**Kick-off: antenna-laying rover for the lunar far side**

A radio observatory consortium wants to build its antenna field on site instead of flying it there. It needs a wheeled rover that levels the soil, melts it into a glass strip and coats the strip with aluminium dipoles and power lines. We build to order, two rovers a year.

**Work.** Sites are level and within 15° of the equator. The glass must be at least 130 mm wide, laid at 0.25 m an hour. We need 120 working hours a lunar day on north-south strips and 50 on east-west ones. One load is 10 kg of aluminium, enough for 100 dipoles.

**Travel.** 2 km/h, slopes of 15°, and stones 50 mm high passing under the body. It will cross finished strips and must not chip them. Driving may draw 200 W on average, for 2.5 hours from its own store. The supply is 28 V.

**Lander.** Stowed, it must fit 2,300 × 700 × 850 mm and weigh no more than 135 kg loaded. The lander offers six M8 bolts, four upright and two fore-and-aft, support pads, and release pins of 10 or 6 mm where we ask for them. Its charging and data socket needs a 22 mm panel hole. Launch is 20 g in any direction.

**Environment.** Abrasive dust, vacuum, noon soil at 120 °C, then 350 hours of night at −170 °C. Electronics and energy store must stay between −30 and 55 °C. Every rover is first driven on Earth under its full weight.

**Money and making.** Build cost is to stay under €900,000, without launch. We are a sheet-metal and machining shop with two fitters. Tooling for any one piece may cost €2,000 at most.

---

## Three places, three load cases

I plan for 120 kg loaded. On the Moon that is 194 N, on Earth 1,180 N. The worst leg case is on Earth: one end of a rocker carries its whole side, 590 N. Launch gives 120 × 9.81 × 20 = 24 kN.

## The choices that shape it

| Question | Taken | Why the other loses |
|---|---|---|
| Heat for the melt | Sunlight through fibres | The same 0.29 m² of solar cells at 30% gives 120 W; I expect about 190 W from the fibres |
| Collector | 28 small dishes | One dish of that area, in the same proportions, is about 300 mm high. On a tilt axis at 606 mm it passes the 850 mm limit |
| Running gear | Six wheels on rockers and bogies | Four wheels carry 49 N each instead of 32 N, and springs would change the blade's depth as the wire runs out |
| Steering | Skidding | The hub drives end 10 mm from the keel, so no wheel has room to swivel |
| Raising the blade | Pitching the hull | A hinged blade needs its own pivots and ram, in the path of every blow |
| Hull | Welded aluminium | Moulds for a carbon laminate break the tooling limit |

## Following the Sun from a low box

Each dish is 118 mm across, with a 23 mm secondary. Together they catch 28 × π(59² − 11.5²) mm² = 0.29 m², or 400 W. The Sun's image is 2.3 mm wide in a 4 mm light cone, which allows 0.2° of pointing error.

The bay tilts ±35° across the track. The Sun moves 0.51° an hour, so that gives about 135 hours on a north-south strip. Under the floor, seven beams of four dishes pitch ±17° from one tie bar: 67 hours on an east-west strip. A spring on each beam's lever takes up the play.

At 15° of latitude the Sun's yearly swing of 1.5° puts it 16.5° off at noon. With a pitch of ±15°, a north-south strip there would keep only about 35 hours for part of the year. The dishes' necks are 15 mm long; on 12 mm ones the rims would strike the bay's floor. At full pitch the rims clear the floor by 2 mm and the screw heads on the rear wall by 3 mm, and the secondaries stay 20 mm under the shut wings.

Two solar wings fold over the dishes for travel. Their 28 strings of 7 W give 196 W.

## A hull that stays level, and one lift

Inside the keel, a balance lever links the two rockers, so the hull keeps their mean angle and the fixed blade cuts evenly. The left link is a self-locking actuator. Run out by 14.5 mm on two 55 mm cranks, it pitches the hull 14.5 / 110 = 0.13 rad, or 7.5°. Small strokes set the depth of cut.

The legs are 24 × 4 mm tubes of titanium grade 5. The front one sees 590 N × 315 mm = 186 N m at its hub, or about 180 MPa with the wheel's offset. A sideways skid of 0.6 × 590 N at the same moment brings it to about 250. Grade 2 yields at 275 and would leave only a tenth in hand, too little with fitters beside the rover; grade 5 yields at about 830, which gives 830 / 250 = 3.3. A 20 × 4 tube would hold too, but bend 1.9 times as far.

Tubes are bonded and pinned 32 mm deep into milled 7075 sockets. In that skid the front leg's socket takes 270 N m, which loads its mouth with 6 × 270 N m / (32 mm)² = 1.6 kN per millimetre of depth. If the two 3 mm walls beside the bore carried it all, they would see about 270 MPa against a yield of about 460, which gives 1.7.

Hub housings are titanium. An aluminium one would shrink 0.09 mm onto the steel bearings at night. The dished wheel puts the tread's middle only 20 mm from the bearing pair's middle. Treads are smooth, to spare laid glass.

## What each axis needs

Needs are for Earth unless noted; part masses are estimates.

| Axis | Need | Drive |
|---|---|---|
| Wheel | Grip of 0.6 × load × 175 mm: 3.4 N m on the Moon, 21 on Earth | 9 N m, peak 30 |
| Hull pitch | 88 kg with its centre an estimated 150 mm behind the trunnions: 130 N m | 2 kN × 110 mm = 220 N m |
| Bay tilt | One wing open: 3.2 kg × 260 mm = 8 N m; high centre of mass: about 4 | 31 N m, with brake |
| Wing | 3.2 kg × 130 mm = 4 N m | 10 N m |
| Dish pitch | Seven 7 N springs at 20 mm, on a 30 mm lever: 33 N, and about 55 at the end of travel with the dishes' weight | 100 N |
| Tool lift | 5.9 kg: 58 N | 300 N |
| Antenna elevation | 0.8 kg × 120 mm = 0.9 N m | 2 N m |
| Antenna azimuth | Under 0.1 N m | 1 N m |
| Wire feed | 2.5 N of drag from a full spool × 31 mm = 0.08 N m; more as it empties, plus straightening | 1.2 N m |

The bay hangs between a floating bearing in front and the actuator's own output bearing behind, so it can grow in the Sun.

## Glass first, metal second

The blade is 578 mm wide, more than the 550 mm over the wheels, so all six run on graded soil. Behind it a sled rides on the soil under two springs and holds the tools 2 mm above it.

Twenty-eight sapphire rods light a tungsten strip in a zirconia hood, over a width of 150 mm. At 5 mm a minute and 0.9 mm deep, the melt takes 0.02 g/s × 1.7 kJ/g = 35 W; the rest covers losses. A second tool evaporates aluminium wire from a crucible. It needs most of the light for itself, so glass and metal are laid in separate passes.

## Through noon and night

Battery and electronics share a warm plate on laminate struts. A loop heat pipe leads to a radiator behind the tail, clear of bay and wings. With aged mirrors (absorptance 0.2, emissivity 0.8) it sheds 180 W/m² × 0.127 m² = 23 W at 43 °C, against a load of 21 W. At night the pipe shuts and an 8.5 W isotope heater covers an estimated loss of 7 W.

## How the pieces are made

At two a year nearly all our own pieces come from stock sheet, plate, bar, tube and wire, or from powder.

| Pieces | Material | Process and what it asks |
|---|---|---|
| Keel, decks, bay tray, wing skins | Aluminium 5052, 2–3 mm | Laser, folding or rolling; bends of constant radius |
| Frames, bulkheads, bay walls | Aluminium 6061, 6–8 mm | Laser, then welding; flat outlines |
| Nose and tail shells | PA12 | Powder sintering in halves; no mould for the double curves |
| Treads; wheel discs; spiders | Aluminium | Rolled; spun; turned and milled; then welded |
| Suspension fittings | Aluminium 7075 | Milled from plate, 30 mm thick |
| Axles; hub housings | Stainless 304; titanium | Turned |
| Leg tubes | Titanium grade 5 | Bored from bar, from both ends; at most 335 mm long, and dearer than drawn tube |
| Dishes; their struts | Aluminium, gilt; titanium | Turned; bent from wire |
| Tool carriage; sled, shields | Titanium; stainless 304 | Laser; sled folded |
| Struts and drag discs | Phenolic laminate | Turned, or cut from rod |

Motors, actuators, bearings, cells, battery, computer, heat pipe and fibre optics are bought. Hood and crucible are made to our drawing by a ceramics firm.

## Cables, assembly and service

Wheel cables leave the keel beside the rocker pivots and follow the tubes. The bay's loom and the fibre trunks loop under the tilt axis. The heat pipe is one sealed unit, so its lines lie in slots open to an edge.

Hull, wheels, bay and wings are welded first. Then come differential, nose and blade, tool lift, warm unit, rockers and wheels, the complete bay, and last magazine and tail. For new wire, the tail comes off and four screws free the magazine, which slides out on two tracks.

## Check against the brief

- **Stowed size:** met; 2,073 × 592 × 758 mm of 2,300 × 700 × 850.
- **Mass:** 120 kg estimated against 135; to be weighed.
- **Launch at 20 g:** to be tested. Four hull lugs share 24 kN, so each M8 bolt sees about 160 MPa in even tension; sideways load and preload must be worked out first. Two more bolts hold the bay, and release pins spare the drives.
- **Lander socket:** met; 22 mm hole in the front deck.
- **Earth driving:** leg strength not met yet; in a skid with a rocker's whole side on one leg, the tubes have 3.3 in hand and their sockets 1.7, but the bogie pin only 1.1. There 590 N × 85 mm + 354 N × 280 mm = 149 N m puts 190 MPa on 20 mm of stainless 304, which yields at about 205. The pin must change to the rocker shafts' alloy steel. Skidding there takes up to 21 N m a wheel, above the drives' rated 9, so turns must be short; to be tested.
- **Speed:** met; 45 rpm gives 3 km/h before slip.
- **15° slope:** torque is ample, 9 N m against 3.4 at full grip. Smooth treads need a grip of about 0.42, which is 0.27 for the slope and an estimated 0.15 for rolling in soil; to be tested.
- **50 mm stones:** met on firm, level ground; with the nose up, the sled's rear clears 66 mm. Wheels that sink more than 16 mm use that up.
- **Crossing glass without chipping:** to be tested.
- **Energy:** met on paper; 28 V × 21 Ah = 588 Wh, or 2.9 hours at 200 W from a new pack. A fade of 15% uses up the margin, so the pack's life must be worked out. The average draw is to be tested.
- **Strip width:** 150 mm lit; melted width to be tested.
- **Laying rate:** 0.3 m an hour planned; to be tested.
- **Working hours:** met on level ground, 135 and 67 against 120 and 50. North-south strips at 15° of latitude need 15° + 1.5° = 16.5° of the dishes' 17°. Half a degree is left for slopes; a steeper one costs hours around noon. On such strips metal passes, which lift the nose 1.5° to keep the blade off the glass, must head away from the noon Sun, and glass passes, whose cut lowers the nose a little, toward it.
- **Load:** 10 kg of wire planned. It takes 83% of the spool's room, so it must be wound in tight layers; to be tested.
- **Temperatures:** about −20 to 46 °C estimated in the warm unit; to be tested. Missed outside it: cameras, sensors, encoders and the actuators' drivers fall far below −30 °C at night, when the pack is off, and may pass 55 °C at noon. They need isotope heaters and a way to shed the noon heat, or the buyer's leave for types rated for both.
- **Dust and vacuum:** not shown. Hubs and rocker pivots have lip seals and the lift rods wipers, but the dry bushes and mirrors are open; wear and lost light are to be tested.
- **Tooling and cost:** not costed; due before release. The welded hull, printed shells and 28 identical dishes serve them.

**Weak spots that remain:**
- Skidding scrubs the soil, so turns belong off the strip.
- Two passes halve the output, to 0.15 m of coated strip an hour if both run at 0.3. I must ask the buyer whether the 0.25 means glass alone.
- With the nose fully up, the rear wheel mounts have only 24 mm before they meet their bump pads and lift the tail. What grip that costs on rough ground has to be calculated.
- Only the controller, not a stop, keeps a middle wheel from rising into the fully tilted bay. A stop must be added; the model has none yet.

design.py (build123d, millimetres) builds the pieces and their assembly, and ends with product, the parts list, where each made piece names the folder of its shop programs. Its other words: bodies: what moves as one, the first standing still; joins: how the copies of a body hold; joints: a tree, each at 0 in the pose drawn; stops: copies that meet at the end of a range; loops: pins that close a linkage; couples: gears, screws, belts and cables; rolls: how it runs on the floor; springs: their two ends; cables: drawn only; order: each copy with the way it comes from, and how far; show: about six seconds of the product at work; along: threaded on before the wire is fixed; digs: goes into the ground; yearly: how many are made in a year; spec: the ratings, loads, sizes and flows of such a product; drives: what moves each axis; tools: tool points with their payload. Part 1 of 6:

FILE: design.py
"""Six-wheeled lunar rover that melts a glass strip with sunlight and evaporates aluminium dipoles onto it.

x points to the rover's left, y to its rear and z up; the origin lies on the ground under the middle axle.
"""

import functools
import math
from collections import namedtuple

from build123d import *


X, Y, Z = Vector(1, 0, 0), Vector(0, 1, 0), Vector(0, 0, 1)
SIDES = (-1, 1)  # right, left
CLEAR = {3: 3.4, 4: 4.5, 5: 5.5, 6: 6.6, 8: 9}
PITCH = {3: 0.5, 4: 0.7, 5: 0.8, 6: 1, 8: 1.25, 12: 1}
PRESS, SLIP, BOND = 0.01, 0.03, 0.1  # interference, slip play and glue gap, on the diameter
DOWEL_GRIP = 0.02  # a dowel's hole takes the undersize reamer
LEAD_IN = 0.5


# ---------------------------------------------------------------- drawing aids

def sin(degrees):
    return math.sin(math.radians(degrees))


def cos(degrees):
    return math.cos(math.radians(degrees))


def tan(degrees):
    return math.tan(math.radians(degrees))


def polar(radius, degrees):
    return radius * cos(degrees), radius * sin(degrees)


def circle_of(diameter, count, start=0):
    return [polar(diameter / 2, start + 360 * k / count) for k in range(count)]


def corners_of(x, y):
    return [(i * x, j * y) for i in SIDES for j in SIDES]


def mirrored(half):
    """A whole outline from the corners of its half at x >= 0."""
    return [*half, *[(-p[0], *p[1:]) for p in reversed(half) if p[0]]]


def outline(corners):
    """A flat face through corners (x, y) or (x, y, corner radius)."""
    points, runs = [Vector(c[0], c[1]) for c in corners], []
    for k, (corner, here) in enumerate(zip(corners, points)):
        back, on = (points[k - 1] - here).normalized(), (points[(k + 1) % len(points)] - here).normalized()
        radius, half = corner[2] if len(corner) > 2 else 0, back.get_angle(on) / 2
        reach = radius / tan(half)
        runs.append((here + back * reach, here + (back + on).normalized() * (radius / sin(half) - radius) if radius else None, here + on * reach))
    edges = []
    for (start, middle, end), following in zip(runs, runs[1:] + runs[:1]):
        if middle is not None:
            edges.append(Edge.make_three_point_arc(start, middle, end))
        edges.append(Edge.make_line(end, following[0]))
    face = Face(Wire(edges))
    return face if face.normal_at().Z > 0 else -face


def inset(corners, by, closed=True):
    """The corners of a line that runs parallel, to the left of the given one."""
    points, moved = [Vector(c[0], c[1]) for c in corners], []
    for k, (corner, here) in enumerate(zip(corners, points)):
        come, go = (here - points[k - 1]).normalized(), (points[(k + 1) % len(points)] - here).normalized()
        if not closed:
            come, go = (go if k == 0 else come), (come if k == len(points) - 1 else go)
        shift = Z.cross(come + go) * (by / (1 + come.dot(go)))
        radius = corner[2] - math.copysign(by, come.cross(go).Z * by) if len(corner) > 2 and corner[2] else 0
        moved.append((here.X + shift.X, here.Y + shift.Y, max(radius, 0)))
    return moved


def strip(line, thickness):
    """The section of a bent sheet that lies to the left of the line."""
    return outline([*line, *inset(line, thickness, closed=False)[::-1]])


def half_section(profile):
    """A turned piece's section from its corners (radius, z)."""
    return Plane.XZ * outline(profile)


def lead_ins(profile, *which, size=LEAD_IN):
    """The profile with a chamfer at the corners of those numbers."""
    points, cut = [Vector(p[0], p[1]) for p in profile], []
    for k, here in enumerate(points):
        beside = [here + (points[j % len(points)] - here).normalized() * size for j in (k - 1, k + 1)]
        cut += [(p.X, p.Y) for p in beside] if k in which else [profile[k]]
    return cut


# A drilled hole: depth is that of its full diameter, thread the tapped length, sink the countersink's diameter.
Drilled = namedtuple("Drilled", "at along d depth blind reamed tap thread sink", defaults=(False, False, 0, 0, 0))


def drilled(points, z, d, depth, along=-Z, **more):
    """Holes at points (x, y) on the level z, or at points (x, y, z) if z is None."""
    return [Drilled(Vector(*p) if z is None else Vector(*p, z), Vector(along), d, depth, **more) for p in points]


def doweled(points, z, d, depth, along=-Z, **more):
    return drilled(points, z, d - DOWEL_GRIP, depth, along, reamed=True, **more)


def tapped(points, z, size, thread, along=-Z, blind=True):
    return drilled(points, z, round(size - PITCH[size], 2), thread + 3 * PITCH[size] * blind, along, blind=blind, tap=size, thread=thread)


def bores(holes):
    """What the drills, taps and countersinks take away."""
    cutters = []
    for h in holes:
        r, mouth = h.d / 2, (h.tap or h.d) / 2
        profile = [(0, 0), *([(h.sink / 2, 0), (mouth, h.sink / 2 - mouth)] if h.sink else [(mouth, 0)])]
        profile += [(mouth, h.thread), (r, h.thread)] if h.tap and h.blind else []
        profile += [(r, h.depth), (0, h.depth + 0.6 * r)] if h.blind else [(mouth, h.depth), (0, h.depth)]
        cutters.append(Plane(h.at, z_dir=h.along) * Solid.revolve(half_section(profile), 360, Axis.Z))
    return cutters


def seats(places, holes, sunk=0):
    """Where a screw or pin sits in each hole of each placed piece."""
    places = places if isinstance(places, list) else [places]
    return [place * Location(Plane(h.at + h.along * sunk, z_dir=-h.along)) for place in places for h in holes]


def across(side, x, y, z):
    """A place on one side whose z points outward and whose y points up."""
    return Location(Plane((side * x, y, z), (0, side, 0), (side, 0, 0)))


def sideways(x, y, z):
    """A place whose x points to the rear, y up and z to the left."""
    return across(1, x, y, z)


def rearward(x, y, z):
    """A place whose z points to the rear and whose y points up."""
    return Location(Plane((x, y, z), -X, Y))


def up(z):
    return Pos(0, 0, z)


FLIP = Rot(180, 0, 0)
ON_FLOOR = (Align.CENTER, Align.CENTER, Align.MIN)


def make_turned(profile, holes=()):
    with BuildPart() as piece:
        revolve(half_section(profile), Axis.Z)
        if holes:
            add(bores(holes), mode=Mode.SUBTRACT)
    return piece.part


def make_plate(face, thickness, holes=()):
    with BuildPart() as piece:
        extrude(face, thickness, Z)
        if holes:
            add(bores(holes), mode=Mode.SUBTRACT)
    return piece.part


def ring(bore, outside, start, end):
    return [(bore / 2, start), (outside / 2, start), (outside / 2, end), (bore / 2, end)]


# ---------------------------------------------------------------- standard parts

def make_standard(name):
    """A screw, nut, washer, pin or insert by its catalogue name."""
    kind, size = name.split()
    d, length = ([float(v) for v in size.lstrip("M").split("x")] + [0])[:2]
    r, key = d / 2, {3: 2, 4: 2.5, 5: 3, 6: 4, 8: 5}.get(d)
    shank = [(0, -length), (r - 0.4, -length), (r, 0.4 - length)]
    with BuildPart() as piece:
        if kind in ("ISO4762", "ISO7380", "ISO10642", "ISO4026"):
            if kind == "ISO4762":
                head = {3: 5.5, 4: 7, 5: 8.5, 6: 10, 8: 13}[d] / 2
                top, rim = d, [(r, 0), (head, 0), (head, 0.9 * d), (0.9 * head, d)]
            elif kind == "ISO7380":
                head, top = {3: 5.7, 4: 7.6, 5: 9.5, 6: 10.5}[d] / 2, 0.55 * d
                rim = [(r, 0), (head, 0), (head, 0.15 * top), (0.82 * head, 0.6 * top), (0.45 * head, top)]
            else:
                top, rim = 0, [(r, -0.62 * d), (1.12 * d, 0)] if kind == "ISO10642" else [(r, 0)]
            revolve(half_section([*shank, *rim, (0, top)]), Axis.Z)
            with BuildSketch(Plane.XY.offset(top)):
                RegularPolygon(d / 4 if kind == "ISO4026" else key / 2, 6, major_radius=False)
            extrude(amount=-0.38 * d, mode=Mode.SUBTRACT)
        elif kind in ("ISO7040", "ISO4035"):
            flats, height = {5: (8, 4.7), 10: (16, 5), 12: (18, 6)}[d]
            with BuildSketch():
                RegularPolygon(flats / 2, 6, major_radius=False)
                Circle(r, mode=Mode.SUBTRACT)
            extrude(amount=height)
            if kind == "ISO7040":
                revolve(half_section(ring(d, 7.5, height, 6.2)), Axis.Z)
        else:
            revolve(half_section({
                **dict.fromkeys(("ISO2338", "ISO8734"), [(0, 0), (0.8 * r, 0), (r, 0.1 * d), (r, length - 0.1 * d), (0.8 * r, length), (0, length)]),
                "CLINCH": [(r, -0.9), (2.7, -0.9), (2.7, 0), (3.95, 0), (3.95, 2), (r, 2)],
                "STANDOFF": ring(d, 4.2, 0, length), "ISO7089": ring(d + 0.3, 2 * d, 0, WASHER_T), "DIN137": ring(d + 0.3, 2 * d, 0, 0.5),
                "INSERT": ring(d, d + 1, -length, 0)}[kind]), Axis.Z)
    return piece.part


WASHER_T, WAVE_WASHER_GAP = 1, 0.7
SHOULDER_SCREW, LONG_SHOULDER_SCREW, SHELL_SCREW = (6, 10, 5, 9.5, 10, 4.5), (6, 16, 5, 9.5, 10, 4.5), (5, 8, 4, 8, 9, 4)  # ISO 7379: diameter and length of shoulder, thread and head


def make_shoulder_screw(d, length, size, thread, head_d, head_h):
    r, end = (d - 0.02) / 2, -length - thread
    with BuildPart() as screw:
        revolve(half_section(lead_ins([(0, end), (size / 2, end), (size / 2, -length), (r, -length), (r, 0), (head_d / 2, 0), (head_d / 2, head_h), (0, head_h)], 1, 6, size=0.4)), Axis.Z)
        with BuildSketch(Plane.XY.offset(head_h)):
            RegularPolygon(d / 4, 6, major_radius=False)
        extrude(amount=-0.55 * head_h, mode=Mode.SUBTRACT)
    return screw.part


def make_spring_pin(d, length):  # ISO 8748, coiled, as its hole squeezes it
    return make_turned(lead_ins(ring(0.5 * d, d + 0.05, 0, length), 1, 2))


def make_neck_pin(d, length):  # DIN 1469, grooved, with a neck for a spring's hook
    r, neck = d / 2, length - NECK_AT
    return make_turned(lead_ins([(0, 0), (r, 0), (r, neck - 0.5), (r - 0.6, neck - 0.5), (r - 0.6, neck + 0.5), (r, neck + 0.5), (r, length), (0, length)], 1, 6, size=0.3))


Spring = namedtuple("Spring", "wire outer coils free")
NECK_AT = 2.5


def make_coil(spring, fitted):
    return make_turned(ring(spring.outer - 2 * spring.wire, spring.outer, 0, fitted))


CLINCH_HOLE, STANDOFF_HOLE, INSERT_HOLE = 5.4, 4.2, 5
MAIN_BEARING, BAY_BEARING, BEARING_W = (25, 42), (20, 37), 9  # 61905 and 71905; 61904
SEAL_BORE, SEAL_W, CLIP_W, CLIP_GROOVE_D = 30, 5, 1.75, 44.5  # lip seal 30 x 42 x 5; DIN 472


def make_inner_ring(bore, outside):
    return make_turned(lead_ins(ring(bore, bore + 6, 0, BEARING_W), 0, 3, size=0.3))


def make_outer_ring(bore, outside):
    return make_turned(lead_ins([(bore / 2 + 3.05, 0.5), (outside / 2 - 3, 0.5), (outside / 2 - 3, 0), (outside / 2, 0), (outside / 2, BEARING_W),
                                 (outside / 2 - 3, BEARING_W), (outside / 2 - 3, BEARING_W - 0.5), (bore / 2 + 3.05, BEARING_W - 0.5)], 3, 4, size=0.3))


def make_lip_seal():
    outside, lip = MAIN_BEARING[1] / 2 + 0.1, SEAL_BORE / 2 - 0.2
    return make_turned([(outside, 0), (outside, SEAL_W), (lip, SEAL_W), (lip, SEAL_W - 1.5), (outside - 2, SEAL_W - 1.5), (outside - 2, 0)])


def make_circlip(bore, outside, thickness):
    with BuildPart() as piece:
        revolve(half_section(ring(bore, outside, 0, thickness)), Axis.Z, 320)
    return piece.part


def make_bush(bore, outside, length, flange=0, flange_t=1):
    """A dry bush; its flange lies below z = 0."""
    inner = bore / 2 + SLIP / 2
    collar = [(inner, -flange_t), (flange / 2, -flange_t), (flange / 2, 0)] if flange else [(inner, 0)]
    return make_turned(lead_ins([*collar, (outside / 2, 0), (outside / 2, length), (inner, length)], 0, len(collar) + 1, size=0.3))


def make_grommet(hole, wall):
    r = hole / 2
    return make_turned([(r - 2, -1.5), (r + 1, -1.5), (r + 1, 0), (r, 0), (r, wall), (r + 3, wall), (r + 3, wall + 1.5), (r - 2, wall + 1.5)])


def make_gearmotor(d, length, shaft_d, holes=()):
    """The case of a round gearmotor, behind its face at z = 0."""
    r = d / 2
    return make_turned([(0, -length), (r - 1, -length), (r - 1, -0.5 * length), (r, -0.5 * length), (r, 0), (shaft_d / 2 + 0.05, 0), (shaft_d / 2 + 0.05, -10), (0, -10)], holes)


def make_flat_shaft(d, length, inside=10):
    """A gearmotor's output shaft, with a flat toward y."""
    with BuildPart() as piece:
        revolve(half_section(ring(0, d - SLIP, -inside, length)), Axis.Z)
        with Locations((0, d - SHAFT_FLAT, 2)):
            Box(d, d, length, align=ON_FLOOR, mode=Mode.SUBTRACT)
    return piece.part


SHAFT_FLAT = 0.5


# ---------------------------------------------------------------- wheels and hub drives

WHEEL_D, WHEEL_W, WHEEL_X, AXLE_PITCH = 350, 76, 237, 480
AXLE_Z = WHEEL_D / 2
TREAD_T, DISC_T, VENT_D = 3, 2, 4
DISC_HOLE_R, CONE_IN_R, CONE_OUT_R, DISC_DEPTH = 78, 88, 158, 37
DISC_LINE = [(DISC_HOLE_R, DISC_T), (CONE_IN_R, DISC_T, 6), (CONE_OUT_R, DISC_DEPTH, 7.5), (WHEEL_D / 2 - TREAD_T - 0.1, DISC_DEPTH)]
CONE_SLOPE = (DISC_DEPTH - DISC_T) / (CONE_OUT_R - CONE_IN_R)
SPOKES, SPOKE_W, SPOKE_R, SPIDER_HUB_R, SPIDER_T, SPIDER_SEAT, SPOKE_ROOT = 8, 5, 116, 29, 20, 9, 6.5
SPOKE_HEEL_R = CONE_IN_R + (SPIDER_SEAT - DISC_T) / CONE_SLOPE
HUB_PILOT_D, HUB_PILOT_L, HUB_BOLTS, HUB_GRIP, HUB_RECESS_D = 20, 6, circle_of(40, 4, 45), 12, 10
SPIDER_PROFILE = lead_ins([(0, HUB_PILOT_L + 1), (HUB_PILOT_D / 2, HUB_PILOT_L + 1), (HUB_PILOT_D / 2, 0), (SPOKE_HEEL_R, 0),
                           (SPOKE_R, (SPOKE_R - SPOKE_HEEL_R) * CONE_SLOPE), (SPOKE_R, 12), (SPIDER_HUB_R, SPIDER_T), (0, SPIDER_T)], 2)
SPIDER_HOLES = drilled(HUB_BOLTS, SPIDER_T, CLEAR[5], SPIDER_T)


def make_tread():
    with BuildPart() as tread:
        revolve(half_section(ring(WHEEL_D - 2 * TREAD_T, WHEEL_D, -WHEEL_W / 2, WHEEL_W / 2)), Axis.Z)
        add(bores(drilled([(0, WHEEL_D / 2 + 1, 0)], None, VENT_D, 2 * TREAD_T, -Y)), mode=Mode.SUBTRACT)  # vent of the hollow rim
    return tread.part


def make_wheel_disc():
    with BuildPart() as disc:
        revolve(Plane.XZ * strip(DISC_LINE[::-1], DISC_T), Axis.Z)
    return disc.part


def star_face(reach):
    with BuildSketch() as star:
        Circle(SPIDER_HUB_R)
        with PolarLocations(reach / 2, SPOKES):
            Rectangle(reach, SPOKE_W)
        fillet([v for v in star.vertices() if Vector(v).length < SPIDER_HUB_R + 1], SPOKE_ROOT)
    return star.sketch


def make_spider():
    with BuildPart() as spider:
        revolve(half_section(SPIDER_PROFILE), Axis.Z)
        extrude(star_face(SPOKE_R + 2), SPIDER_T, Z, mode=Mode.INTERSECT)
        with Locations(*[(x, y, SPIDER_T) for x, y in HUB_BOLTS]):
            CounterBoreHole(CLEAR[5] / 2, HUB_RECESS_D / 2, SPIDER_T - HUB_GRIP)
    return spider.part


# The housings of hubs and rockers are titanium
DRIVE_X, DRIVE_FLANGE_D, DRIVE_BODY_D, DRIVE_NOSE_D, DRIVE_BOLTS = 156, 98, 70, 62, circle_of(84, 4, 45)
MOTOR_FLANGE_T, HOUSING_FLANGE_T, HOUSING_L, HOUSING_SEAT, MOTOR_ROOM, MOTOR_BACK, MOTOR_PLUG = 4, 5, 80, 52, 42, 27, 36
PLUG, PLUG_OFFSET = (24, 16), -16  # the flat plug passes the keel with 10 mm
AXLE_X = WHEEL_X + SPIDER_SEAT
AXLE_FLANGE_D, AXLE_FLANGE_T, AXLE_L, AXLE_HEX, AXLE_HEX_L, AXLE_BORE_D, LOCK_NUT_T = 56, 8, 46, 12, 24, 15, 7
AXLE_PITCH_FINE, AXLE_RELIEF_D, AXLE_RELIEF_W = 1.5, 22.6, 2.5
AXLE_NUT_Z = DRIVE_X + HOUSING_SEAT - AXLE_X
AXLE_SHOULDER = AXLE_NUT_Z + 2 * BEARING_W
SHAFT_R, SEAT_R = (MAIN_BEARING[0] + PRESS) / 2, (MAIN_BEARING[1] - PRESS) / 2
AXLE_PROFILE = lead_ins([
    (AXLE_HEX / 2, -AXLE_L), (12.5, -AXLE_L), (12.5, AXLE_NUT_Z + 1 - AXLE_RELIEF_W), (AXLE_RELIEF_D / 2, AXLE_NUT_Z + 1 - AXLE_RELIEF_W), (AXLE_RELIEF_D / 2, AXLE_NUT_Z + 1),
    (SHAFT_R, AXLE_NUT_Z + 1), (SHAFT_R, AXLE_SHOULDER), (SEAL_BORE / 2, AXLE_SHOULDER), (SEAL_BORE / 2, -AXLE_FLANGE_T), (AXLE_FLANGE_D / 2, -AXLE_FLANGE_T),
    (AXLE_FLANGE_D / 2, 0), ((HUB_PILOT_D - SLIP) / 2, 0), ((HUB_PILOT_D - SLIP) / 2, HUB_PILOT_L), (AXLE_BORE_D / 2, HUB_PILOT_L),
    (AXLE_BORE_D / 2, AXLE_HEX_L - AXLE_L), (AXLE_HEX / 2, AXLE_HEX_L - AXLE_L)], 1, 7, 9, 10, 12)
AXLE_HOLES = tapped(HUB_BOLTS, 0, 5, AXLE_FLANGE_T, blind=False)
HOUSING_CLIP = HOUSING_SEAT + 2 * BEARING_W
CLIP_GROOVE_W = 1.85


def clip_groove(z):
    return [(SEAT_R, z + CLIP_GROOVE_W), (CLIP_GROOVE_D / 2, z + CLIP_GROOVE_W), (CLIP_GROOVE_D / 2, z), (SEAT_R, z)]


HOUSING_PROFILE = lead_ins([
    (DRIVE_NOSE_D / 2, 0), (DRIVE_FLANGE_D / 2, 0), (DRIVE_FLANGE_D / 2, HOUSING_FLANGE_T), ((DRIVE_BODY_D - SLIP) / 2, HOUSING_FLANGE_T), ((DRIVE_BODY_D - SLIP) / 2, MOTOR_ROOM + 3),
    (26, HOUSING_SEAT + 6), (26, HOUSING_L), (SEAT_R, HOUSING_L), *clip_groove(HOUSING_CLIP), (SEAT_R, HOUSING_SEAT), (19.25, HOUSING_SEAT), (19.25, MOTOR_ROOM),
    (DRIVE_NOSE_D / 2, MOTOR_ROOM)], 0, 1, 2, 6, 7)
HOUSING_HOLES = drilled(DRIVE_BOLTS, HOUSING_FLANGE_T, CLEAR[5], HOUSING_FLANGE_T)
MOTOR_HOLES = drilled(DRIVE_BOLTS, -MOTOR_FLANGE_T, CLEAR[5], MOTOR_FLANGE_T, Z)


def make_axle():
    with BuildPart() as axle:
        revolve(half_section(AXLE_PROFILE), Axis.Z)
        with BuildSketch(Plane.XY.offset(-AXLE_L)):
            RegularPolygon(AXLE_HEX / 2, 6, major_radius=False)
        extrude(amount=AXLE_HEX_L, mode=Mode.SUBTRACT)
        add(bores(AXLE_HOLES), mode=Mode.SUBTRACT)
    return axle.part


def make_hub_housing():
    return make_turned(HOUSING_PROFILE, HOUSING_HOLES)


def make_lock_nut():  # DIN 981 KM5
    with BuildPart() as nut:
        revolve(half_section([(12.5, 0), (19, 0), (19, 5), (15.5, LOCK_NUT_T), (12.5, LOCK_NUT_T)]), Axis.Z)
        with PolarLocations(19, 4):
            Box(4, 5, LOCK_NUT_T, align=ON_FLOOR, mode=Mode.SUBTRACT)
    return nut.part


def make_wheel_motor():
    nose, body = (DRIVE_NOSE_D - SLIP) / 2, (DRIVE_BODY_D - SLIP) / 2
    with BuildPart() as case:
        revolve(half_section([(0, -MOTOR_BACK), (body - 2, -MOTOR_BACK), (body, 2 - MOTOR_BACK), (body, -MOTOR_FLANGE_T), (DRIVE_FLANGE_D / 2, -MOTOR_FLANGE_T), (DRIVE_FLANGE_D / 2, 0),
                              (nose, 0), (nose, MOTOR_ROOM - 1), (10.05, MOTOR_ROOM - 1), (10.05, MOTOR_ROOM - 12), (0, MOTOR_ROOM - 12)]), Axis.Z)
        with Locations((PLUG_OFFSET, 0, -MOTOR_PLUG)):
            Box(*PLUG, MOTOR_PLUG - MOTOR_BACK, align=ON_FLOOR)
        add(bores(MOTOR_HOLES), mode=Mode.SUBTRACT)
    return case.part


def make_wheel_motor_shaft():
    with BuildPart() as shaft:
        shoulder = AXLE_X - AXLE_L - DRIVE_X - 0.3
        revolve(half_section(ring(0, 20, MOTOR_ROOM - 12, shoulder)), Axis.Z)
        with BuildSketch(Plane.XY.offset(shoulder)):
            RegularPolygon((AXLE_HEX - 0.06) / 2, 6, major_radius=False)
        extrude(amount=AXLE_HEX_L - 2)
    return shaft.part


# ---------------------------------------------------------------- rockers and bogies

ROCKER_AT, BOGIE_AT, ROCKER_RANGE, BOGIE_RANGE = Vector(-110, 370), Vector(AXLE_PITCH / 2, 280), 15, 25  # y, z
FITTING_T, NECK_W, FITTING_FILLET, HUB_R = 30, 34, 6.5, 27
ROCKER_X = DRIVE_X - MOTOR_FLANGE_T - FITTING_T / 2
BOGIE_X = DRIVE_X + HOUSING_FLANGE_T + FITTING_T / 2
TUBE_D, TUBE_WALL, SOCKET_DEPTH, HUB_NECK, MOUNT_NECK, TUBE_PIN_D, TUBE_PIN_AT = 24, 4, 32, 62, 85, 6, 17
LUG_W, LUG_R, BOGIE_STOP_D, ROCKER_STOP_D, STOP_PIN_R = 16, 44, 8, 10, 38
Leg = namedtuple("Leg", "angle span far_neck")


def leg(start, end, far_neck):
    way = end - start
    return Leg(math.degrees(math.atan2(way.Y, way.X)), way.length, far_neck)


FRONT_LEG, REAR_LEG = leg(ROCKER_AT, Vector(-AXLE_PITCH, AXLE_Z), MOUNT_NECK), leg(ROCKER_AT, BOGIE_AT, HUB_NECK)
BOGIE_LEGS = [leg(BOGIE_AT, Vector(y, AXLE_Z), MOUNT_NECK) for y in (0, AXLE_PITCH)]


def tube_length(of):
    return of.span - HUB_NECK - of.far_neck + 2 * SOCKET_DEPTH


def stop_pins(swing, d):
    """The two pins that a hub's lug meets."""
    lean = swing + math.degrees(math.asin((LUG_W + d) / 2 / STOP_PIN_R))
    return [polar(STOP_PIN_R, 90 + way * lean) for way in SIDES]


def sockets(angles, neck):
    return [h for a in angles for h in drilled([polar(neck, a)], 0, TUBE_D + BOND, SOCKET_DEPTH, (*polar(-1, a), 0), blind=True)]


def socket_pins(angles, neck):
    return doweled([polar(neck - SOCKET_DEPTH + TUBE_PIN_AT, a) for a in angles], FITTING_T / 2, TUBE_PIN_D, FITTING_T)


def tube_holes(of):
    return doweled([(x, 0) for x in (TUBE_PIN_AT, tube_length(of) - TUBE_PIN_AT)], TUBE_D / 2, TUBE_PIN_D, TUBE_D)


ROCKER_ANGLES, BOGIE_ANGLES, END_ANGLES = [FRONT_LEG.angle, REAR_LEG.angle], [b.angle for b in BOGIE_LEGS], [REAR_LEG.angle + 180]
BOGIE_PIN_D, BOGIE_BUSH_D, BOGIE_BUSH_L, BOGIE_BUSH_FLANGE, SENSOR_BOLTS = 20, 23, 12, 1.5, circle_of(42, 2, 90)
BOGIE_STOPS, ROCKER_STOPS = stop_pins(BOGIE_RANGE, BOGIE_STOP_D), stop_pins(ROCKER_RANGE, ROCKER_STOP_D)
ROCKER_PIN_D, ROCKER_PIN_L = 8, 50  # spring pins, in through holes that are drilled with the shaft
ROCKER_PIN_HOLE = drilled([(0, -HUB_R)], 0, ROCKER_PIN_D, HUB_R + LUG_R, Y)
LAUNCH_EYE_AT, LAUNCH_EYE_R, LAUNCH_PIN_D, SMALL_LAUNCH_PIN_D = -60, 12, 10, 6  # for launch a release pin of the lander holds each wheel mount, so that tubes, stop pins and blade actuator carry nothing
MOUNT_HOLES = tapped(DRIVE_BOLTS, FITTING_T / 2, 5, 13) + drilled([(LAUNCH_EYE_AT, 0)], FITTING_T / 2, LAUNCH_PIN_D, FITTING_T, reamed=True)
BOGIE_HUB_HOLES = tapped(SENSOR_BOLTS, FITTING_T / 2, 3, 7)
END_STOP_HOLES = doweled(BOGIE_STOPS, FITTING_T / 2, BOGIE_STOP_D, FITTING_T)


def fitting_face(radius, angles, neck, lug=False, eye=False):
    with BuildSketch() as face:
        Circle(radius)
        for angle in angles:
            Rectangle(neck, NECK_W, rotation=angle, align=(Align.MIN, Align.CENTER))
        if lug:
            Rectangle(LUG_W, LUG_R, align=(Align.CENTER, Align.MIN))
        if eye:
            SlotCenterPoint((LAUNCH_EYE_AT / 2, 0), (0, 0), 2 * LAUNCH_EYE_R)
        crotches = [v for v in face.vertices() if sum(face.face().is_inside(Vector(v) + Vector(*p)) for p in circle_of(1, 36, 3)) > 19]
        fillet(crotches, FITTING_FILLET)
    return face.sketch


def make_fitting(face, bore, angles, neck, holes):
    with BuildPart() as fitting:
        extrude(face, FITTING_T / 2, Z, both=True)
        Cylinder(bore / 2, FITTING_T, mode=Mode.SUBTRACT)
        add(bores([*sockets(angles, neck), *socket_pins(angles, neck), *holes]), mode=Mode.SUBTRACT)
    return fitting.part


def make_wheel_mount():
    return make_fitting(fitting_face(DRIVE_FLANGE_D / 2, [0], MOUNT_NECK, eye=True), DRIVE_BODY_D, [0], MOUNT_NECK, MOUNT_HOLES)


def make_rocker_hub():
    return make_fitting(fitting_face(HUB_R, ROCKER_ANGLES, HUB_NECK, lug=True), MAIN_BEARING[0], ROCKER_ANGLES, HUB_NECK, ROCKER_PIN_HOLE)


def make_rocker_end():
    mouth = [Vector(HUB_NECK, way * NECK_W / 2).rotate(Axis.Z, END_ANGLES[0]) for way in SIDES]
    face = outline([(mouth[0].X, mouth[0].Y), (mouth[1].X, mouth[1].Y), (12, -32, 24), (44, 42, 11), (-38, 42, 10)])
    return make_fitting(face, BOGIE_PIN_D, END_ANGLES, HUB_NECK, END_STOP_HOLES)


def make_bogie_hub():
    return make_fitting(fitting_face(HUB_R, BOGIE_ANGLES, HUB_NECK, lug=True), BOGIE_BUSH_D, BOGIE_ANGLES, HUB_NECK, BOGIE_HUB_HOLES)


def make_tube(of):
    with BuildPart() as tube:
        with BuildSketch(Plane.YZ):
            Circle(TUBE_D / 2)
            Circle(TUBE_D / 2 - TUBE_WALL, mode=Mode.SUBTRACT)
        extrude(amount=tube_length(of))
        add(bores(tube_holes(of)), mode=Mode.SUBTRACT)
    return tube.part


def make_front_tube():
    return make_tube(FRONT_LEG)


def make_rear_tube():
    return make_tube(REAR_LEG)


def make_bogie_tube():
    return make_tube(BOGIE_LEGS[0])


BOGIE_COLLAR = BOGIE_X - ROCKER_X - FITTING_T - BOGIE_BUSH_FLANGE
BOGIE_PIN_END = BOGIE_COLLAR + FITTING_T + 2 * BOGIE_BUSH_FLANGE + 0.3
BOGIE_PIN_PROFILE = lead_ins([(0, 0.5 - FITTING_T), ((BOGIE_PIN_D - SLIP) / 2, 0.5 - FITTING_T), ((BOGIE_PIN_D - SLIP) / 2, 0), (14, 0), (14, BOGIE_COLLAR),
                              ((BOGIE_PIN_D - SLIP) / 2, BOGIE_COLLAR), ((BOGIE_PIN_D - SLIP) / 2, BOGIE_PIN_END), (0, BOGIE_PIN_END)], 1, 3, 4, 6)
BOGIE_PIN_HOLES = [*tapped([(0, 0)], BOGIE_PIN_END, 6, 12), *tapped([(0, 0)], 0.5 - FITTING_T, 6, 12, Z)]
END_WASHER_D, END_WASHER_T, SENSOR_T, MAGNET_T, MAGNET_REACH = 28, 2.5, 14, 4, 8.3
SENSOR_HOLES = drilled(SENSOR_BOLTS, SENSOR_T, CLEAR[3], SENSOR_T)


def make_bogie_pin():
    return make_turned(BOGIE_PIN_PROFILE, BOGIE_PIN_HOLES)


def make_end_washer():
    return make_turned(ring(CLEAR[6], END_WASHER_D, 0, END_WASHER_T))


def make_sensor_magnet():
    return make_turned(ring(JOURNAL_D + BOND, 20, 0, MAGNET_T))


def make_angle_sensor():
    return make_turned([(16, 0), (25, 0), (25, SENSOR_T), (0, SENSOR_T), (0, 9), (16, 9)], SENSOR_HOLES)


# ---------------------------------------------------------------- rocker trunnions, differential and blade lift
# Each rocker's crank is linked to one end of a balance lever, so the rockers turn against each other and hold the hull at their mean angle with the play of five pins, 0.1 degree.
# The left link is a self-locking actuator. Run out, it raises the nose 7.5 degrees and the blade's point to 110 mm for travel; 1.5 degrees clear laid glass, and at work it sets the depth of cut.

KEEL_X, KEEL_T = 110, 3
TRUNNION_FLANGE_D, TRUNNION_FLANGE_T, TRUNNION_D, TRUNNION_L, TRUNNION_SEAT, TRUNNION_BOLTS = 92, 11, 54, 66, 63, circle_of(74, 4)
ROCKER_HOUSING_PROFILE = lead_ins([
    (19, -TRUNNION_L), ((TRUNNION_D - SLIP) / 2, -TRUNNION_L), ((TRUNNION_D - SLIP) / 2, 0), (TRUNNION_FLANGE_D / 2, 0), (TRUNNION_FLANGE_D / 2, TRUNNION_FLANGE_T),
    (SEAT_R, TRUNNION_FLANGE_T), *clip_groove(0), (SEAT_R, -TRUNNION_SEAT), (19, -TRUNNION_SEAT)], 1, 3, 4, 5)
ROCKER_HOUSING_HOLES = drilled(TRUNNION_BOLTS, TRUNNION_FLANGE_T, CLEAR[5], TRUNNION_FLANGE_T, sink=11.4)  # the hub's lug sweeps over the sunk heads
ROCKER_STOP_HOLES = doweled(ROCKER_STOPS, TRUNNION_FLANGE_T, ROCKER_STOP_D, TRUNNION_FLANGE_T)
SPACER_PROFILE = lead_ins(ring(38, MAIN_BEARING[1] - 0.1, 0, TRUNNION_SEAT - 2 * BEARING_W), 1, 2, size=0.3)
CRANK_R, RIGHT_CRANK, LEVER_AT, LEVER_R, LEVER_ANGLE, BLADE_LIFT = 55, -35, ROCKER_AT + Vector(20, -125), 35, 145, (-2, 14.5)
CRANK_T, CRANK_HUB_R, LEVER_HUB_R, LEVER_BORE, LINK_T, LINK_PLAY, LINK_PIN_D, LINK_BUSH_D, LINK_EYE_R = 16, 22.5, 17, 20, 12, 0.25, 10, 12, 11
LINK_X = CRANK_T / 2 + LINK_PLAY
CRANK_X, CRANK_ANGLES, CRANK_PIN_ANGLE, CRANK_PIN_L = LINK_X + LINK_T + LINK_PLAY, (RIGHT_CRANK, 0), 90 - RIGHT_CRANK / 2, 45
LEVER_EYES = [polar(LEVER_R, a) for a in (LEVER_ANGLE, 0)]
LINK_ENDS = [(LEVER_AT + Vector(*eye), ROCKER_AT + Vector(*polar(CRANK_R, a))) for eye, a in zip(LEVER_EYES, CRANK_ANGLES)]
LINK_L, BLADE_ACTUATOR_L = ((top - foot).length for foot, top in LINK_ENDS)
CRANK_EYE = doweled([(CRANK_R, 0)], CRANK_T, LINK_PIN_D, CRANK_T)
CRANK_PIN_HOLE = drilled([polar(CRANK_HUB_R, CRANK_PIN_ANGLE)], CRANK_T / 2, ROCKER_PIN_D, 2 * CRANK_HUB_R + 2, (*polar(-1, CRANK_PIN_ANGLE), 0))
LEVER_HOLES = doweled(LEVER_EYES, CRANK_T, LINK_PIN_D, CRANK_T)
LINK_HOLES = drilled([(0, 0), (LINK_L, 0)], LINK_T, LINK_BUSH_D, LINK_T, reamed=True)
LINK_HEAD_D, LINK_HEAD_T, LINK_CLIP_D, LINK_CLIP_T, LINK_CLIP_Z = 13, 2, 9.6, 1, CRANK_X + CRANK_T / 2  # DIN 471 10
LINK_PIN_PROFILE = lead_ins([*ring(0, LINK_HEAD_D, -LINK_HEAD_T, 0)[:3], (LINK_PIN_D / 2, 0), (LINK_PIN_D / 2, LINK_CLIP_Z), (LINK_CLIP_D / 2, LINK_CLIP_Z), (LINK_CLIP_D / 2, LINK_CLIP_Z + 1.1),
                             (LINK_PIN_D / 2, LINK_CLIP_Z + 1.1), (LINK_PIN_D / 2, LINK_CLIP_Z + 3), (0, LINK_CLIP_Z + 3)], 1, 8)
COLLAR_END, SLIP_R = ROCKER_X - FITTING_T / 2 - KEEL_X, (MAIN_BEARING[0] - SLIP) / 2
SHAFT_CLIP_D, SHAFT_CLIP_T, SHAFT_CLIP_Z = 23.9, 1.2, -TRUNNION_SEAT - 1.3  # DIN 471 25
ROCKER_SHAFT_PROFILE = lead_ins([(0, CRANK_X - KEEL_X), (SLIP_R, CRANK_X - KEEL_X), (SLIP_R, SHAFT_CLIP_Z), (SHAFT_CLIP_D / 2, SHAFT_CLIP_Z), (SHAFT_CLIP_D / 2, -TRUNNION_SEAT),
                                 (SHAFT_R, -TRUNNION_SEAT), (SHAFT_R, 0), (SEAL_BORE / 2, 0), (SEAL_BORE / 2, COLLAR_END), (SLIP_R, COLLAR_END), (SLIP_R, COLLAR_END + FITTING_T),
                                 (0, COLLAR_END + FITTING_T)], 1, 8, 10)
ROCKER_SHAFT_HOLES = [h for x, a in ((CRANK_X + CRANK_T / 2, CRANK_PIN_ANGLE), (ROCKER_X, 90)) for h in drilled([polar(SLIP_R, a)], x - KEEL_X, ROCKER_PIN_D, 2 * SLIP_R, (*polar(-1, a), 0))]
CHEEK_X, CHEEK_T, CHEEK_BACK, JOURNAL_D, CHEEK_BUSH_D, CHEEK_BOLTS = 46, 12, 74, 12, 14, (15, -50)
JOURNAL_R, JOURNAL_START, JOURNAL_TIP, LEVER_SEAT_R = (JOURNAL_D - SLIP) / 2, CHEEK_X - 1.2, CHEEK_X + CHEEK_T + MAGNET_REACH, (LEVER_BORE + 0.06) / 2  # shrunk in
LEVER_SHAFT_PROFILE = lead_ins([(0, -CHEEK_X - CHEEK_T), (JOURNAL_R, -CHEEK_X - CHEEK_T), (JOURNAL_R, -JOURNAL_START), (12, -JOURNAL_START), (12, -CRANK_T / 2), (LEVER_SEAT_R, -CRANK_T / 2),
                                (LEVER_SEAT_R, CRANK_T / 2), (9.5, CRANK_T / 2 + 2), (9.5, JOURNAL_START), (JOURNAL_R, JOURNAL_START), (JOURNAL_R, JOURNAL_TIP), (0, JOURNAL_TIP)], 1, 10)
LEVER_IN_CHEEK = LEVER_AT - ROCKER_AT
CHEEK_HOLES = drilled([(LEVER_IN_CHEEK.X, LEVER_IN_CHEEK.Y)], CHEEK_T / 2, CHEEK_BUSH_D, CHEEK_T, reamed=True)
CHEEK_THREADS = [*tapped([(CHEEK_BACK, y) for y in CHEEK_BOLTS], 0, 6, 13, -X),
                 *tapped([(LEVER_IN_CHEEK.X + y, LEVER_IN_CHEEK.Y) for _, y in SENSOR_BOLTS], CHEEK_T / 2, 3, CHEEK_T, blind=False)]
BLADE_MOTOR_AT, BLADE_MOTOR_D, BLADE_ROD_D, BLADE_ROD_L = Vector(14, -21), 28, 12, 70


def make_rocker_housing():
    return make_turned(ROCKER_HOUSING_PROFILE, ROCKER_HOUSING_HOLES + ROCKER_STOP_HOLES)


def make_bearing_spacer():
    return make_turned(SPACER_PROFILE)


def make_rocker_shaft():
    return make_turned(ROCKER_SHAFT_PROFILE, ROCKER_SHAFT_HOLES)


def arm_face(hub, eye, ends):
    """A hub with arms that taper to their eyes."""
    with BuildSketch() as face:
        Circle(hub)
        for end in ends:
            way = Vector(*end)
            heading, flare = math.degrees(math.atan2(way.Y, way.X)), math.degrees(math.acos((hub - eye) / way.length))
            flanks = [Vector(*polar(1, heading + side * flare)) for side in SIDES]
            add(outline([tuple(p)[:2] for p in (flanks[0] * hub, way + flanks[0] * eye, way + flanks[1] * eye, flanks[1] * hub)]))
            with Locations(end):
                Circle(eye)
    return face.sketch


def make_crank():
    return make_plate(arm_face(CRANK_HUB_R, LINK_EYE_R, [(CRANK_R, 0)]), CRANK_T, CRANK_EYE + CRANK_PIN_HOLE + drilled([(0, 0)], CRANK_T, MAIN_BEARING[0], CRANK_T))


def make_balance_lever():
    with BuildSketch() as face:
        add(arm_face(LEVER_HUB_R, LINK_EYE_R, LEVER_EYES))
        fillet([v for v in face.vertices() if v.Y > 0 and Vector(v).length < LEVER_R - LINK_EYE_R], FITTING_FILLET)
    return make_plate(face.sketch, CRANK_T, LEVER_HOLES + drilled([(0, 0)], CRANK_T, LEVER_BORE, CRANK_T))


def make_lever_shaft():
    return make_turned(LEVER_SHAFT_PROFILE)


def make_link():
    with BuildSketch() as face:
        SlotCenterPoint((LINK_L / 2, 0), (0, 0), 2 * LINK_EYE_R)
    return make_plate(face.sketch, LINK_T, LINK_HOLES)


def make_link_pin():
    return make_turned(LINK_PIN_PROFILE)


def make_eye(bore, radius, width, reach):
    """The bushed eye of an actuator, round x, with its shank along z."""
    with BuildPart() as eye:
        with BuildSketch(Plane.YZ):
            Circle(radius)
            Rectangle(width, reach, align=(Align.CENTER, Align.MIN))
            Circle((bore + SLIP) / 2, mode=Mode.SUBTRACT)
        extrude(amount=width / 2, both=True)
    return eye.part


def make_actuator_rod(bore, radius, width, d, length):
    with BuildPart() as rod:
        add(make_eye(bore, radius, width, radius + 3))
        revolve(half_section(ring(0, d - SLIP, radius, length)), Axis.Z)
    return rod.part


def make_blade_actuator():
    """Screw tube, gear case and motor side by side."""
    with BuildPart() as case:
        add(make_eye(LINK_PIN_D, LINK_EYE_R, LINK_T, 32))
        revolve(half_section([(0, 30), (12, 30), (12, 98), (BLADE_ROD_D / 2, 98), (BLADE_ROD_D / 2, 48), (0, 48)]), Axis.Z)
        with BuildSketch(Plane.XY.offset(32)):
            SlotCenterPoint(BLADE_MOTOR_AT / 2, (0, 0), 23)
        extrude(amount=12)
        with Locations(BLADE_MOTOR_AT + Z * 32):
            Cylinder(BLADE_MOTOR_D / 2, 54, align=ON_FLOOR)
    return case.part


def make_cheek():
    with BuildPart() as cheek:
        with BuildSketch():
            add(outline([(-36, -30, 40), (-10, LEVER_IN_CHEEK.Y - 16, 10), (50, LEVER_IN_CHEEK.Y - 16, 10), (CHEEK_BACK, -66), (CHEEK_BACK, 36), (-36, 36, 34)]))
            Circle(TRUNNION_D / 2, mode=Mode.SUBTRACT)
        extrude(amount=CHEEK_T / 2, both=True)
        add(bores(CHEEK_HOLES + CHEEK_THREADS), mode=Mode.SUBTRACT)
    return cheek.part



BELLY_Z, DECK_Z, KEEL_R, KEEL_LIP, KEEL_FRONT, KEEL_REAR, PLATE_T, DECK_T = 210, 430, 30, 24, -600, 663, 6, 2
FLOOR_Z = BELLY_Z + KEEL_T
KEEL_LINE = [(KEEL_LIP - KEEL_X, DECK_Z), (-KEEL_X, DECK_Z, 2 * KEEL_T), (-KEEL_X, BELLY_Z, KEEL_R), (KEEL_X, BELLY_Z, KEEL_R), (KEEL_X, DECK_Z, 2 * KEEL_T), (KEEL_X - KEEL_LIP, DECK_Z)]
FRAMES_Y, MAGAZINE_FRAME_Y = (-196, ROCKER_AT.X + CHEEK_BACK, 270), 420
FRAME_BOLTS = [(side * (CHEEK_X + CHEEK_T / 2), ROCKER_AT.Y + z) for side in SIDES for z in CHEEK_BOLTS]
FRAME_HOLES = drilled(FRAME_BOLTS, PLATE_T, CLEAR[6], PLATE_T)
DECK_BOLT_X, DECK_SEAMS = 93, (KEEL_FRONT + 1, -193, 423, KEEL_REAR - 1)
DECK_BOLTS = [[(side * DECK_BOLT_X, y) for y in rows for side in SIDES] for rows in ((-570, -395, -220), (-165, 115, 395), (450, 635))]
DECK_HOLES = [drilled(bolts, DECK_T, CLEAR[4], DECK_T) for bolts in DECK_BOLTS]
CLINCH_HOLES = drilled(sum(DECK_BOLTS, []), DECK_Z - KEEL_T, CLINCH_HOLE, KEEL_T, Z)

GROMMET_HOLE, SMALL_PORT_D, PANEL_HOLE, PROBE_D = 22, 10, 22.4, 12  # IEC 60947-5-1 panel hole
MELTER_Y, LIFT_Y, CAN_Y, ROD_X, WELL_X, HEIGHT_SENSOR_AT, HEIGHT_SENSOR_L = 45, 130, 200, 50, 24, (0, -165), 16
WIRE_AT, THERMOCOUPLE_AT = [(side * WELL_X, CAN_Y) for side in SIDES]
TRUNK_INLETS, TRUNK_PORTS, BAY_LOOM_PORT, TILT_CABLE_PORT, WHEEL_PORT = [(-50, MELTER_Y), (0, CAN_Y)], [(10, -20), (10, 305)], (-34, 0), (50, 380), (-172, 400)
LIFT_BOLTS = [(x, LIFT_Y + y) for x, y in corners_of(63, 17)]
BOX_Y, STRUTS, STOP_PORT = -397, corners_of(60, 160), (94, 405)
PANEL_UNITS = [(side * 45, -480) for side in SIDES]  # key switch, umbilical
HEAT_PIPE_PORT, HEAT_PIPE_TAIL_PORT, KEYHOLE_W = (0, -208), (76, 528), 6  # the heat pipe is one sealed unit: its lines are laid into ways that are open to an edge
LIFT_SCREW_HOLES, STRUT_SCREW_HOLES = (drilled(points, BELLY_Z, CLEAR[5], KEEL_T, Z) for points in (LIFT_BOLTS, [(x, BOX_Y + y) for x, y in STRUTS]))
BELLY_PORT_HOLES, SMALL_PORT_HOLES = (drilled(points, BELLY_Z, d, KEEL_T, Z) for points, d in ((TRUNK_INLETS, GROMMET_HOLE), ([WIRE_AT, THERMOCOUPLE_AT], SMALL_PORT_D)))
SIDE_PORT_HOLES = [h for side in SIDES for h in drilled([(side * KEEL_X, *WHEEL_PORT)], None, GROMMET_HOLE, KEEL_T, X * -side)]
STOP_PORT_HOLE = drilled([(-STOP_PORT[0], STOP_PORT[1])], PLATE_T, SMALL_PORT_D, PLATE_T)
DECK_PORT_HOLES = drilled([*TRUNK_PORTS, BAY_LOOM_PORT, TILT_CABLE_PORT], DECK_T, GROMMET_HOLE, DECK_T)
HEAT_PIPE_HOLE, PANEL_HOLES = drilled([HEAT_PIPE_PORT], DECK_T, SMALL_PORT_D, DECK_T), drilled(PANEL_UNITS, DECK_T, PANEL_HOLE, DECK_T)
BUMP_STOP_AT, BUMP_STOP, BUMP_STOP_L, BUMP_PAD = (502, 374), (40, 80, 2), 82, (30, 30, 6)  # holds a rear axle's rise to 104, which keeps the tread off the bay at any tilt
# Launch lugs lie in the corners of side wall and bulkhead, so that each of the two takes its share of the lander's loads in its own plane
LAUNCH_LUG_Z, LAUNCH_LUG_W, LAUNCH_LUG_L, LAUNCH_LUG_T, LAUNCH_LUG_REACH = 410, 32, 120, 20, 22
HARD_POINT_D, HARD_POINT_L, HARD_POINT_FLANGE = 12, 8, 4
LAUNCH_LUG_HOLE = drilled([(0, 0)], LAUNCH_LUG_T / 2, HARD_POINT_D, LAUNCH_LUG_T)
GUSSET_FOOT, GUSSET_TIP = 142, 10


def make_keel():
    with BuildPart() as keel:
        extrude(Plane.XZ.offset(-KEEL_FRONT) * strip(KEEL_LINE, KEEL_T), KEEL_REAR - KEEL_FRONT, Y)
        with BuildSketch(Plane.YZ):
            with Locations(ROCKER_AT):
                Circle(TRUNNION_D / 2 + 0.2)
                with Locations(*TRUNNION_BOLTS):
                    Circle(CLEAR[5] / 2)
        extrude(amount=KEEL_X, both=True, mode=Mode.SUBTRACT)
        passes = drilled([(side * ROD_X, LIFT_Y) for side in SIDES], BELLY_Z, 18, KEEL_T, Z) + drilled([HEIGHT_SENSOR_AT], BELLY_Z, PROBE_D + 0.5, KEEL_T, Z)
        add(bores(CLINCH_HOLES + LIFT_SCREW_HOLES + STRUT_SCREW_HOLES + BELLY_PORT_HOLES + SMALL_PORT_HOLES + SIDE_PORT_HOLES + passes), mode=Mode.SUBTRACT)
    return keel.part


FRAME_LINE = inset(KEEL_LINE[1:-1], KEEL_T + 0.2)


def make_frame():
    with BuildSketch() as face:
        add(outline(FRAME_LINE))
        add(outline(mirrored([(88, 228, 14), (88, 300, 10), (38, 300, 10), (38, 410, 10)])), mode=Mode.SUBTRACT)
        with Locations(*[(side * 82.5, 362) for side in SIDES]):
            RectangleRounded(31, 96, 10, mode=Mode.SUBTRACT)
    return make_plate(face.sketch, PLATE_T, FRAME_HOLES)


def make_magazine_frame():
    with BuildSketch() as face:
        add(outline(FRAME_LINE))
        add(outline(mirrored([(72, 228, 14), (72, 418, 10)])), mode=Mode.SUBTRACT)
    return make_plate(face.sketch, PLATE_T, STOP_PORT_HOLE)


def make_gusset():  # backs the bulkhead behind each push arm, and leads a blow on the blade to the first frame
    end = FRAMES_Y[0] + PLATE_T
    return make_plate(outline([(KEEL_FRONT, GUSSET_FOOT), (KEEL_FRONT + 40, GUSSET_FOOT, 30), (end, BELLY_Z - GUSSET_TIP, 5), (end, BELLY_Z), (KEEL_FRONT, BELLY_Z)]), PLATE_T)


def make_bump_stop():
    return make_box_tube(*BUMP_STOP, BUMP_STOP_L)


def make_launch_lug():
    half, tip = LAUNCH_LUG_W / 2, LAUNCH_LUG_L - LAUNCH_LUG_REACH
    with BuildPart() as lug:
        extrude(outline([(-half, -LAUNCH_LUG_REACH), (half, -LAUNCH_LUG_REACH), (half, LAUNCH_LUG_REACH, 20), (6 - half, tip), (-half, tip)]), LAUNCH_LUG_T / 2, Z, both=True)
        add(bores(LAUNCH_LUG_HOLE), mode=Mode.SUBTRACT)
    return lug.part


def keyhole(at, width=KEYHOLE_W):
    """A slot from a point toward y, out to the edge."""
    x, y = at
    return outline([(x - width / 2, y, width / 4), (x + width / 2, y, width / 4), (x + width / 2, y + 40), (x - width / 2, y + 40)])


def lid_face(which):
    start, end = DECK_SEAMS[which:which + 2]
    return outline([(x, y, 3) for x, y in mirrored([(KEEL_X - 3, start + 0.5), (KEEL_X - 3, end - 0.5)])])


def make_lid(which, more=()):
    return make_plate(lid_face(which), DECK_T, [*DECK_HOLES[which], *more])


def make_front_deck():
    return make_plate(lid_face(0) - keyhole(HEAT_PIPE_PORT), DECK_T, DECK_HOLES[0] + HEAT_PIPE_HOLE + PANEL_HOLES)


def make_deck():
    return make_lid(1, DECK_PORT_HOLES)


def make_rear_deck():
    return make_lid(2)


# Nose and tail are held to the bulkheads by shoulder screws and wave washers, in slots that point to one centre: they stay located, and shrink and grow freely from -170 to 120 C.

NOSE_FRONT, NOSE_REAR, NOSE_WALL, NOSE_FLANGE, RIM_W, RIM_T, PANEL_T = -848, KEEL_FRONT - PLATE_T, 3.5, 10, 22, 10, 2
# Half sections (x, z, corner radius): keel, armpit, shoulder below and above, crown
NOSE_SECTIONS = {
    NOSE_FRONT: [(55, 190, 62), (96, 335, 50), (203, 346, 27), (203, 410, 29), (0, 419, 900)],
    -727: [(82, 246, 76), (114, 387, 56), (252, 395, 36), (252, 473, 38), (0, 486, 900)],
    NOSE_REAR: [(106, 270, 86), (128, 436, 62), (296, 443, 42), (296, 533, 45), (0, 549, 900)]}
ANTENNA_AT, BOOM_ANGLE = Vector(0, -822, 403), 28
BOOM = Pos(ANTENNA_AT) * Rot(BOOM_ANGLE, 0, 0)
SLOT_W, SLOT_FLOOR, SLOT_END, SLOT_WALL, NOTCH_Z = 56, 22, 222, 6, 362
BOWL_Y, BOWL_FLOOR_R, BOWL_R, BOWL_DEPTH = 180, 102, 142, 30
CAMERA_X, CAMERA_Y, CAMERA_PAD, CAMERA_D, CAMERA_H, CAMERA_SPIGOT, CAMERA_BORE = 168, 190, 19, 52, 24, 36, 30
ELEVATION_D, ELEVATION_L, ELEVATION_BOLTS, BOOM_PIN_D, BOOM_BUSH_D = 28, 55, circle_of(21, 2), 8, 10
SLOT_PORT_Y = 32
SHELL_CENTRE, SHELL_GROWTH, SHELL_GRIP = Vector(0, 450), (-0.016, 0.009), SHELL_SCREW[1] - WASHER_T - WAVE_WASHER_GAP  # growth against aluminium, at night and at noon


def nose_corners(y, by=0):
    return inset(mirrored(NOSE_SECTIONS[y]), by)


RIM_BOLTS = [(side * x, z) for side in SIDES for x, z in ((112, 402), (191, 378), (78, 298), (30, 212))]
NOSE_BOLTS = [(side * x, z) for side in SIDES for x, z in ((185, 523), (280, 486), (200, 453), (46, 287))]
RIM_HOLES = drilled(RIM_BOLTS, 0, CLEAR[4], RIM_T, Z, sink=9.2)
RIM_INSERTS = drilled([(x, NOSE_FRONT, z) for x, z in RIM_BOLTS], None, INSERT_HOLE, NOSE_FLANGE, Y)
NOSE_INSERTS = drilled([(x, NOSE_REAR, z) for x, z in NOSE_BOLTS], None, INSERT_HOLE, NOSE_FLANGE, -Y)


def shell_slots(bolts, width, way):
    """The room for screws that move with the shell (way 1), or that stand while it moves (way -1)."""
    with BuildSketch(mode=Mode.PRIVATE) as slots:
        for bolt in map(Vector, bolts):
            start, end = (bolt + (bolt - SHELL_CENTRE) * way * share for share in SHELL_GROWTH)
            SlotCenterPoint((start + end) / 2, end, width)
    return slots.sketch


def nose_section(y, by=0):
    return Plane.XZ.offset(-y) * outline(nose_corners(y, by))


def slot_body(more=0, sides=0):
    return BOOM * Solid.make_box(SLOT_W + 2 * sides, SLOT_END + 80 + more, 120, Plane((-SLOT_W / 2 - sides, -80, -SLOT_FLOOR - more)))


def bowl_body(more=0):
    return BOOM * Pos(0, BOWL_Y, -more) * Solid.revolve(half_section([(0, 0), (BOWL_FLOOR_R + more / 2, 0), (BOWL_R + more / 2, BOWL_DEPTH), (BOWL_R + more / 2, 80), (0, 80)]), 360, Axis.Z)


def camera_place(side):
    return BOOM * Pos(side * CAMERA_X, CAMERA_Y, CAMERA_PAD)


@functools.cache
def nose_shell():
    with BuildPart() as room:
        loft([nose_section(y, NOSE_WALL) for y in NOSE_SECTIONS])
        split(bisect_by=Plane.XZ.offset(-NOSE_FRONT - NOSE_FLANGE), keep=Keep.BOTTOM)
        split(bisect_by=Plane.XZ.offset(-NOSE_REAR + NOSE_FLANGE), keep=Keep.TOP)
        extrude(nose_section(NOSE_FRONT, RIM_W), NOSE_FLANGE + 2, Y)
        extrude(nose_section(NOSE_REAR, RIM_W + 4), NOSE_FLANGE + 2, -Y)
        add(slot_body(NOSE_WALL, SLOT_WALL), mode=Mode.SUBTRACT)
        add(bowl_body(NOSE_WALL + 0.5), mode=Mode.SUBTRACT)
    with BuildPart() as shell:
        loft([nose_section(y) for y in NOSE_SECTIONS])
        add(room.part, mode=Mode.SUBTRACT)
        add(slot_body(), mode=Mode.SUBTRACT)
        add(bowl_body(), mode=Mode.SUBTRACT)
        with Locations(*[camera_place(side) for side in SIDES]):
            Cylinder(CAMERA_D / 2, 12, align=(Align.CENTER, Align.CENTER, Align.MAX))
            Cylinder(CAMERA_D / 2 + 0.3, 12, align=ON_FLOOR, mode=Mode.SUBTRACT)
            Cylinder(CAMERA_SPIGOT / 2 + 0.15, 40, mode=Mode.SUBTRACT)
        with Locations(BOOM * Pos(0, SLOT_PORT_Y, -SLOT_FLOOR)):  # way for the antenna's cables
            Cylinder(11, 16, mode=Mode.SUBTRACT)
        add(bores(RIM_INSERTS + NOSE_INSERTS), mode=Mode.SUBTRACT)
    return shell.part


ELEVATION = BOOM * sideways(-SLOT_W / 2 - SLOT_WALL, 0, 0)
ELEVATION_HOLES = drilled(ELEVATION_BOLTS, SLOT_WALL, CLEAR[3], SLOT_WALL)


def make_right_nose():
    with BuildPart() as half:
        add(nose_shell())
        split(bisect_by=Plane.YZ, keep=Keep.BOTTOM)
        add([ELEVATION * b for b in bores(ELEVATION_HOLES + drilled([(0, 0)], SLOT_WALL, BOOM_PIN_D + 1, SLOT_WALL))], mode=Mode.SUBTRACT)
    return half.part


def make_left_nose():
    with BuildPart() as half:
        add(nose_shell())
        split(bisect_by=Plane.YZ, keep=Keep.TOP)
        add([BOOM * sideways(SLOT_W / 2, 0, 0) * b for b in bores(drilled([(0, 0)], SLOT_WALL, BOOM_BUSH_D + 2 * BOND, SLOT_WALL))], mode=Mode.SUBTRACT)
    return half.part


def notch(more=0):
    return outline([(-SLOT_W / 2 - more, NOTCH_Z - more, 7 + more), (SLOT_W / 2 + more, NOTCH_Z - more, 7 + more), (SLOT_W / 2 + more, 440), (-SLOT_W / 2 - more, 440)])


def make_nose_rim():
    with BuildSketch() as recess:
        add(outline(nose_corners(NOSE_FRONT, RIM_W)))
        add(notch(RIM_W + 2), mode=Mode.SUBTRACT)
    with BuildSketch() as face:
        add(outline(nose_corners(NOSE_FRONT)))
        add([recess.sketch, notch()], mode=Mode.SUBTRACT)
    return make_plate(face.sketch, RIM_T, RIM_HOLES)


def make_nose_panel():
    with BuildSketch() as face:
        add(outline(nose_corners(NOSE_FRONT, 0.5)))
        add(notch(), mode=Mode.SUBTRACT)
    return make_plate(face.sketch, PANEL_T, drilled(RIM_BOLTS, PANEL_T, CLEAR[4], PANEL_T))
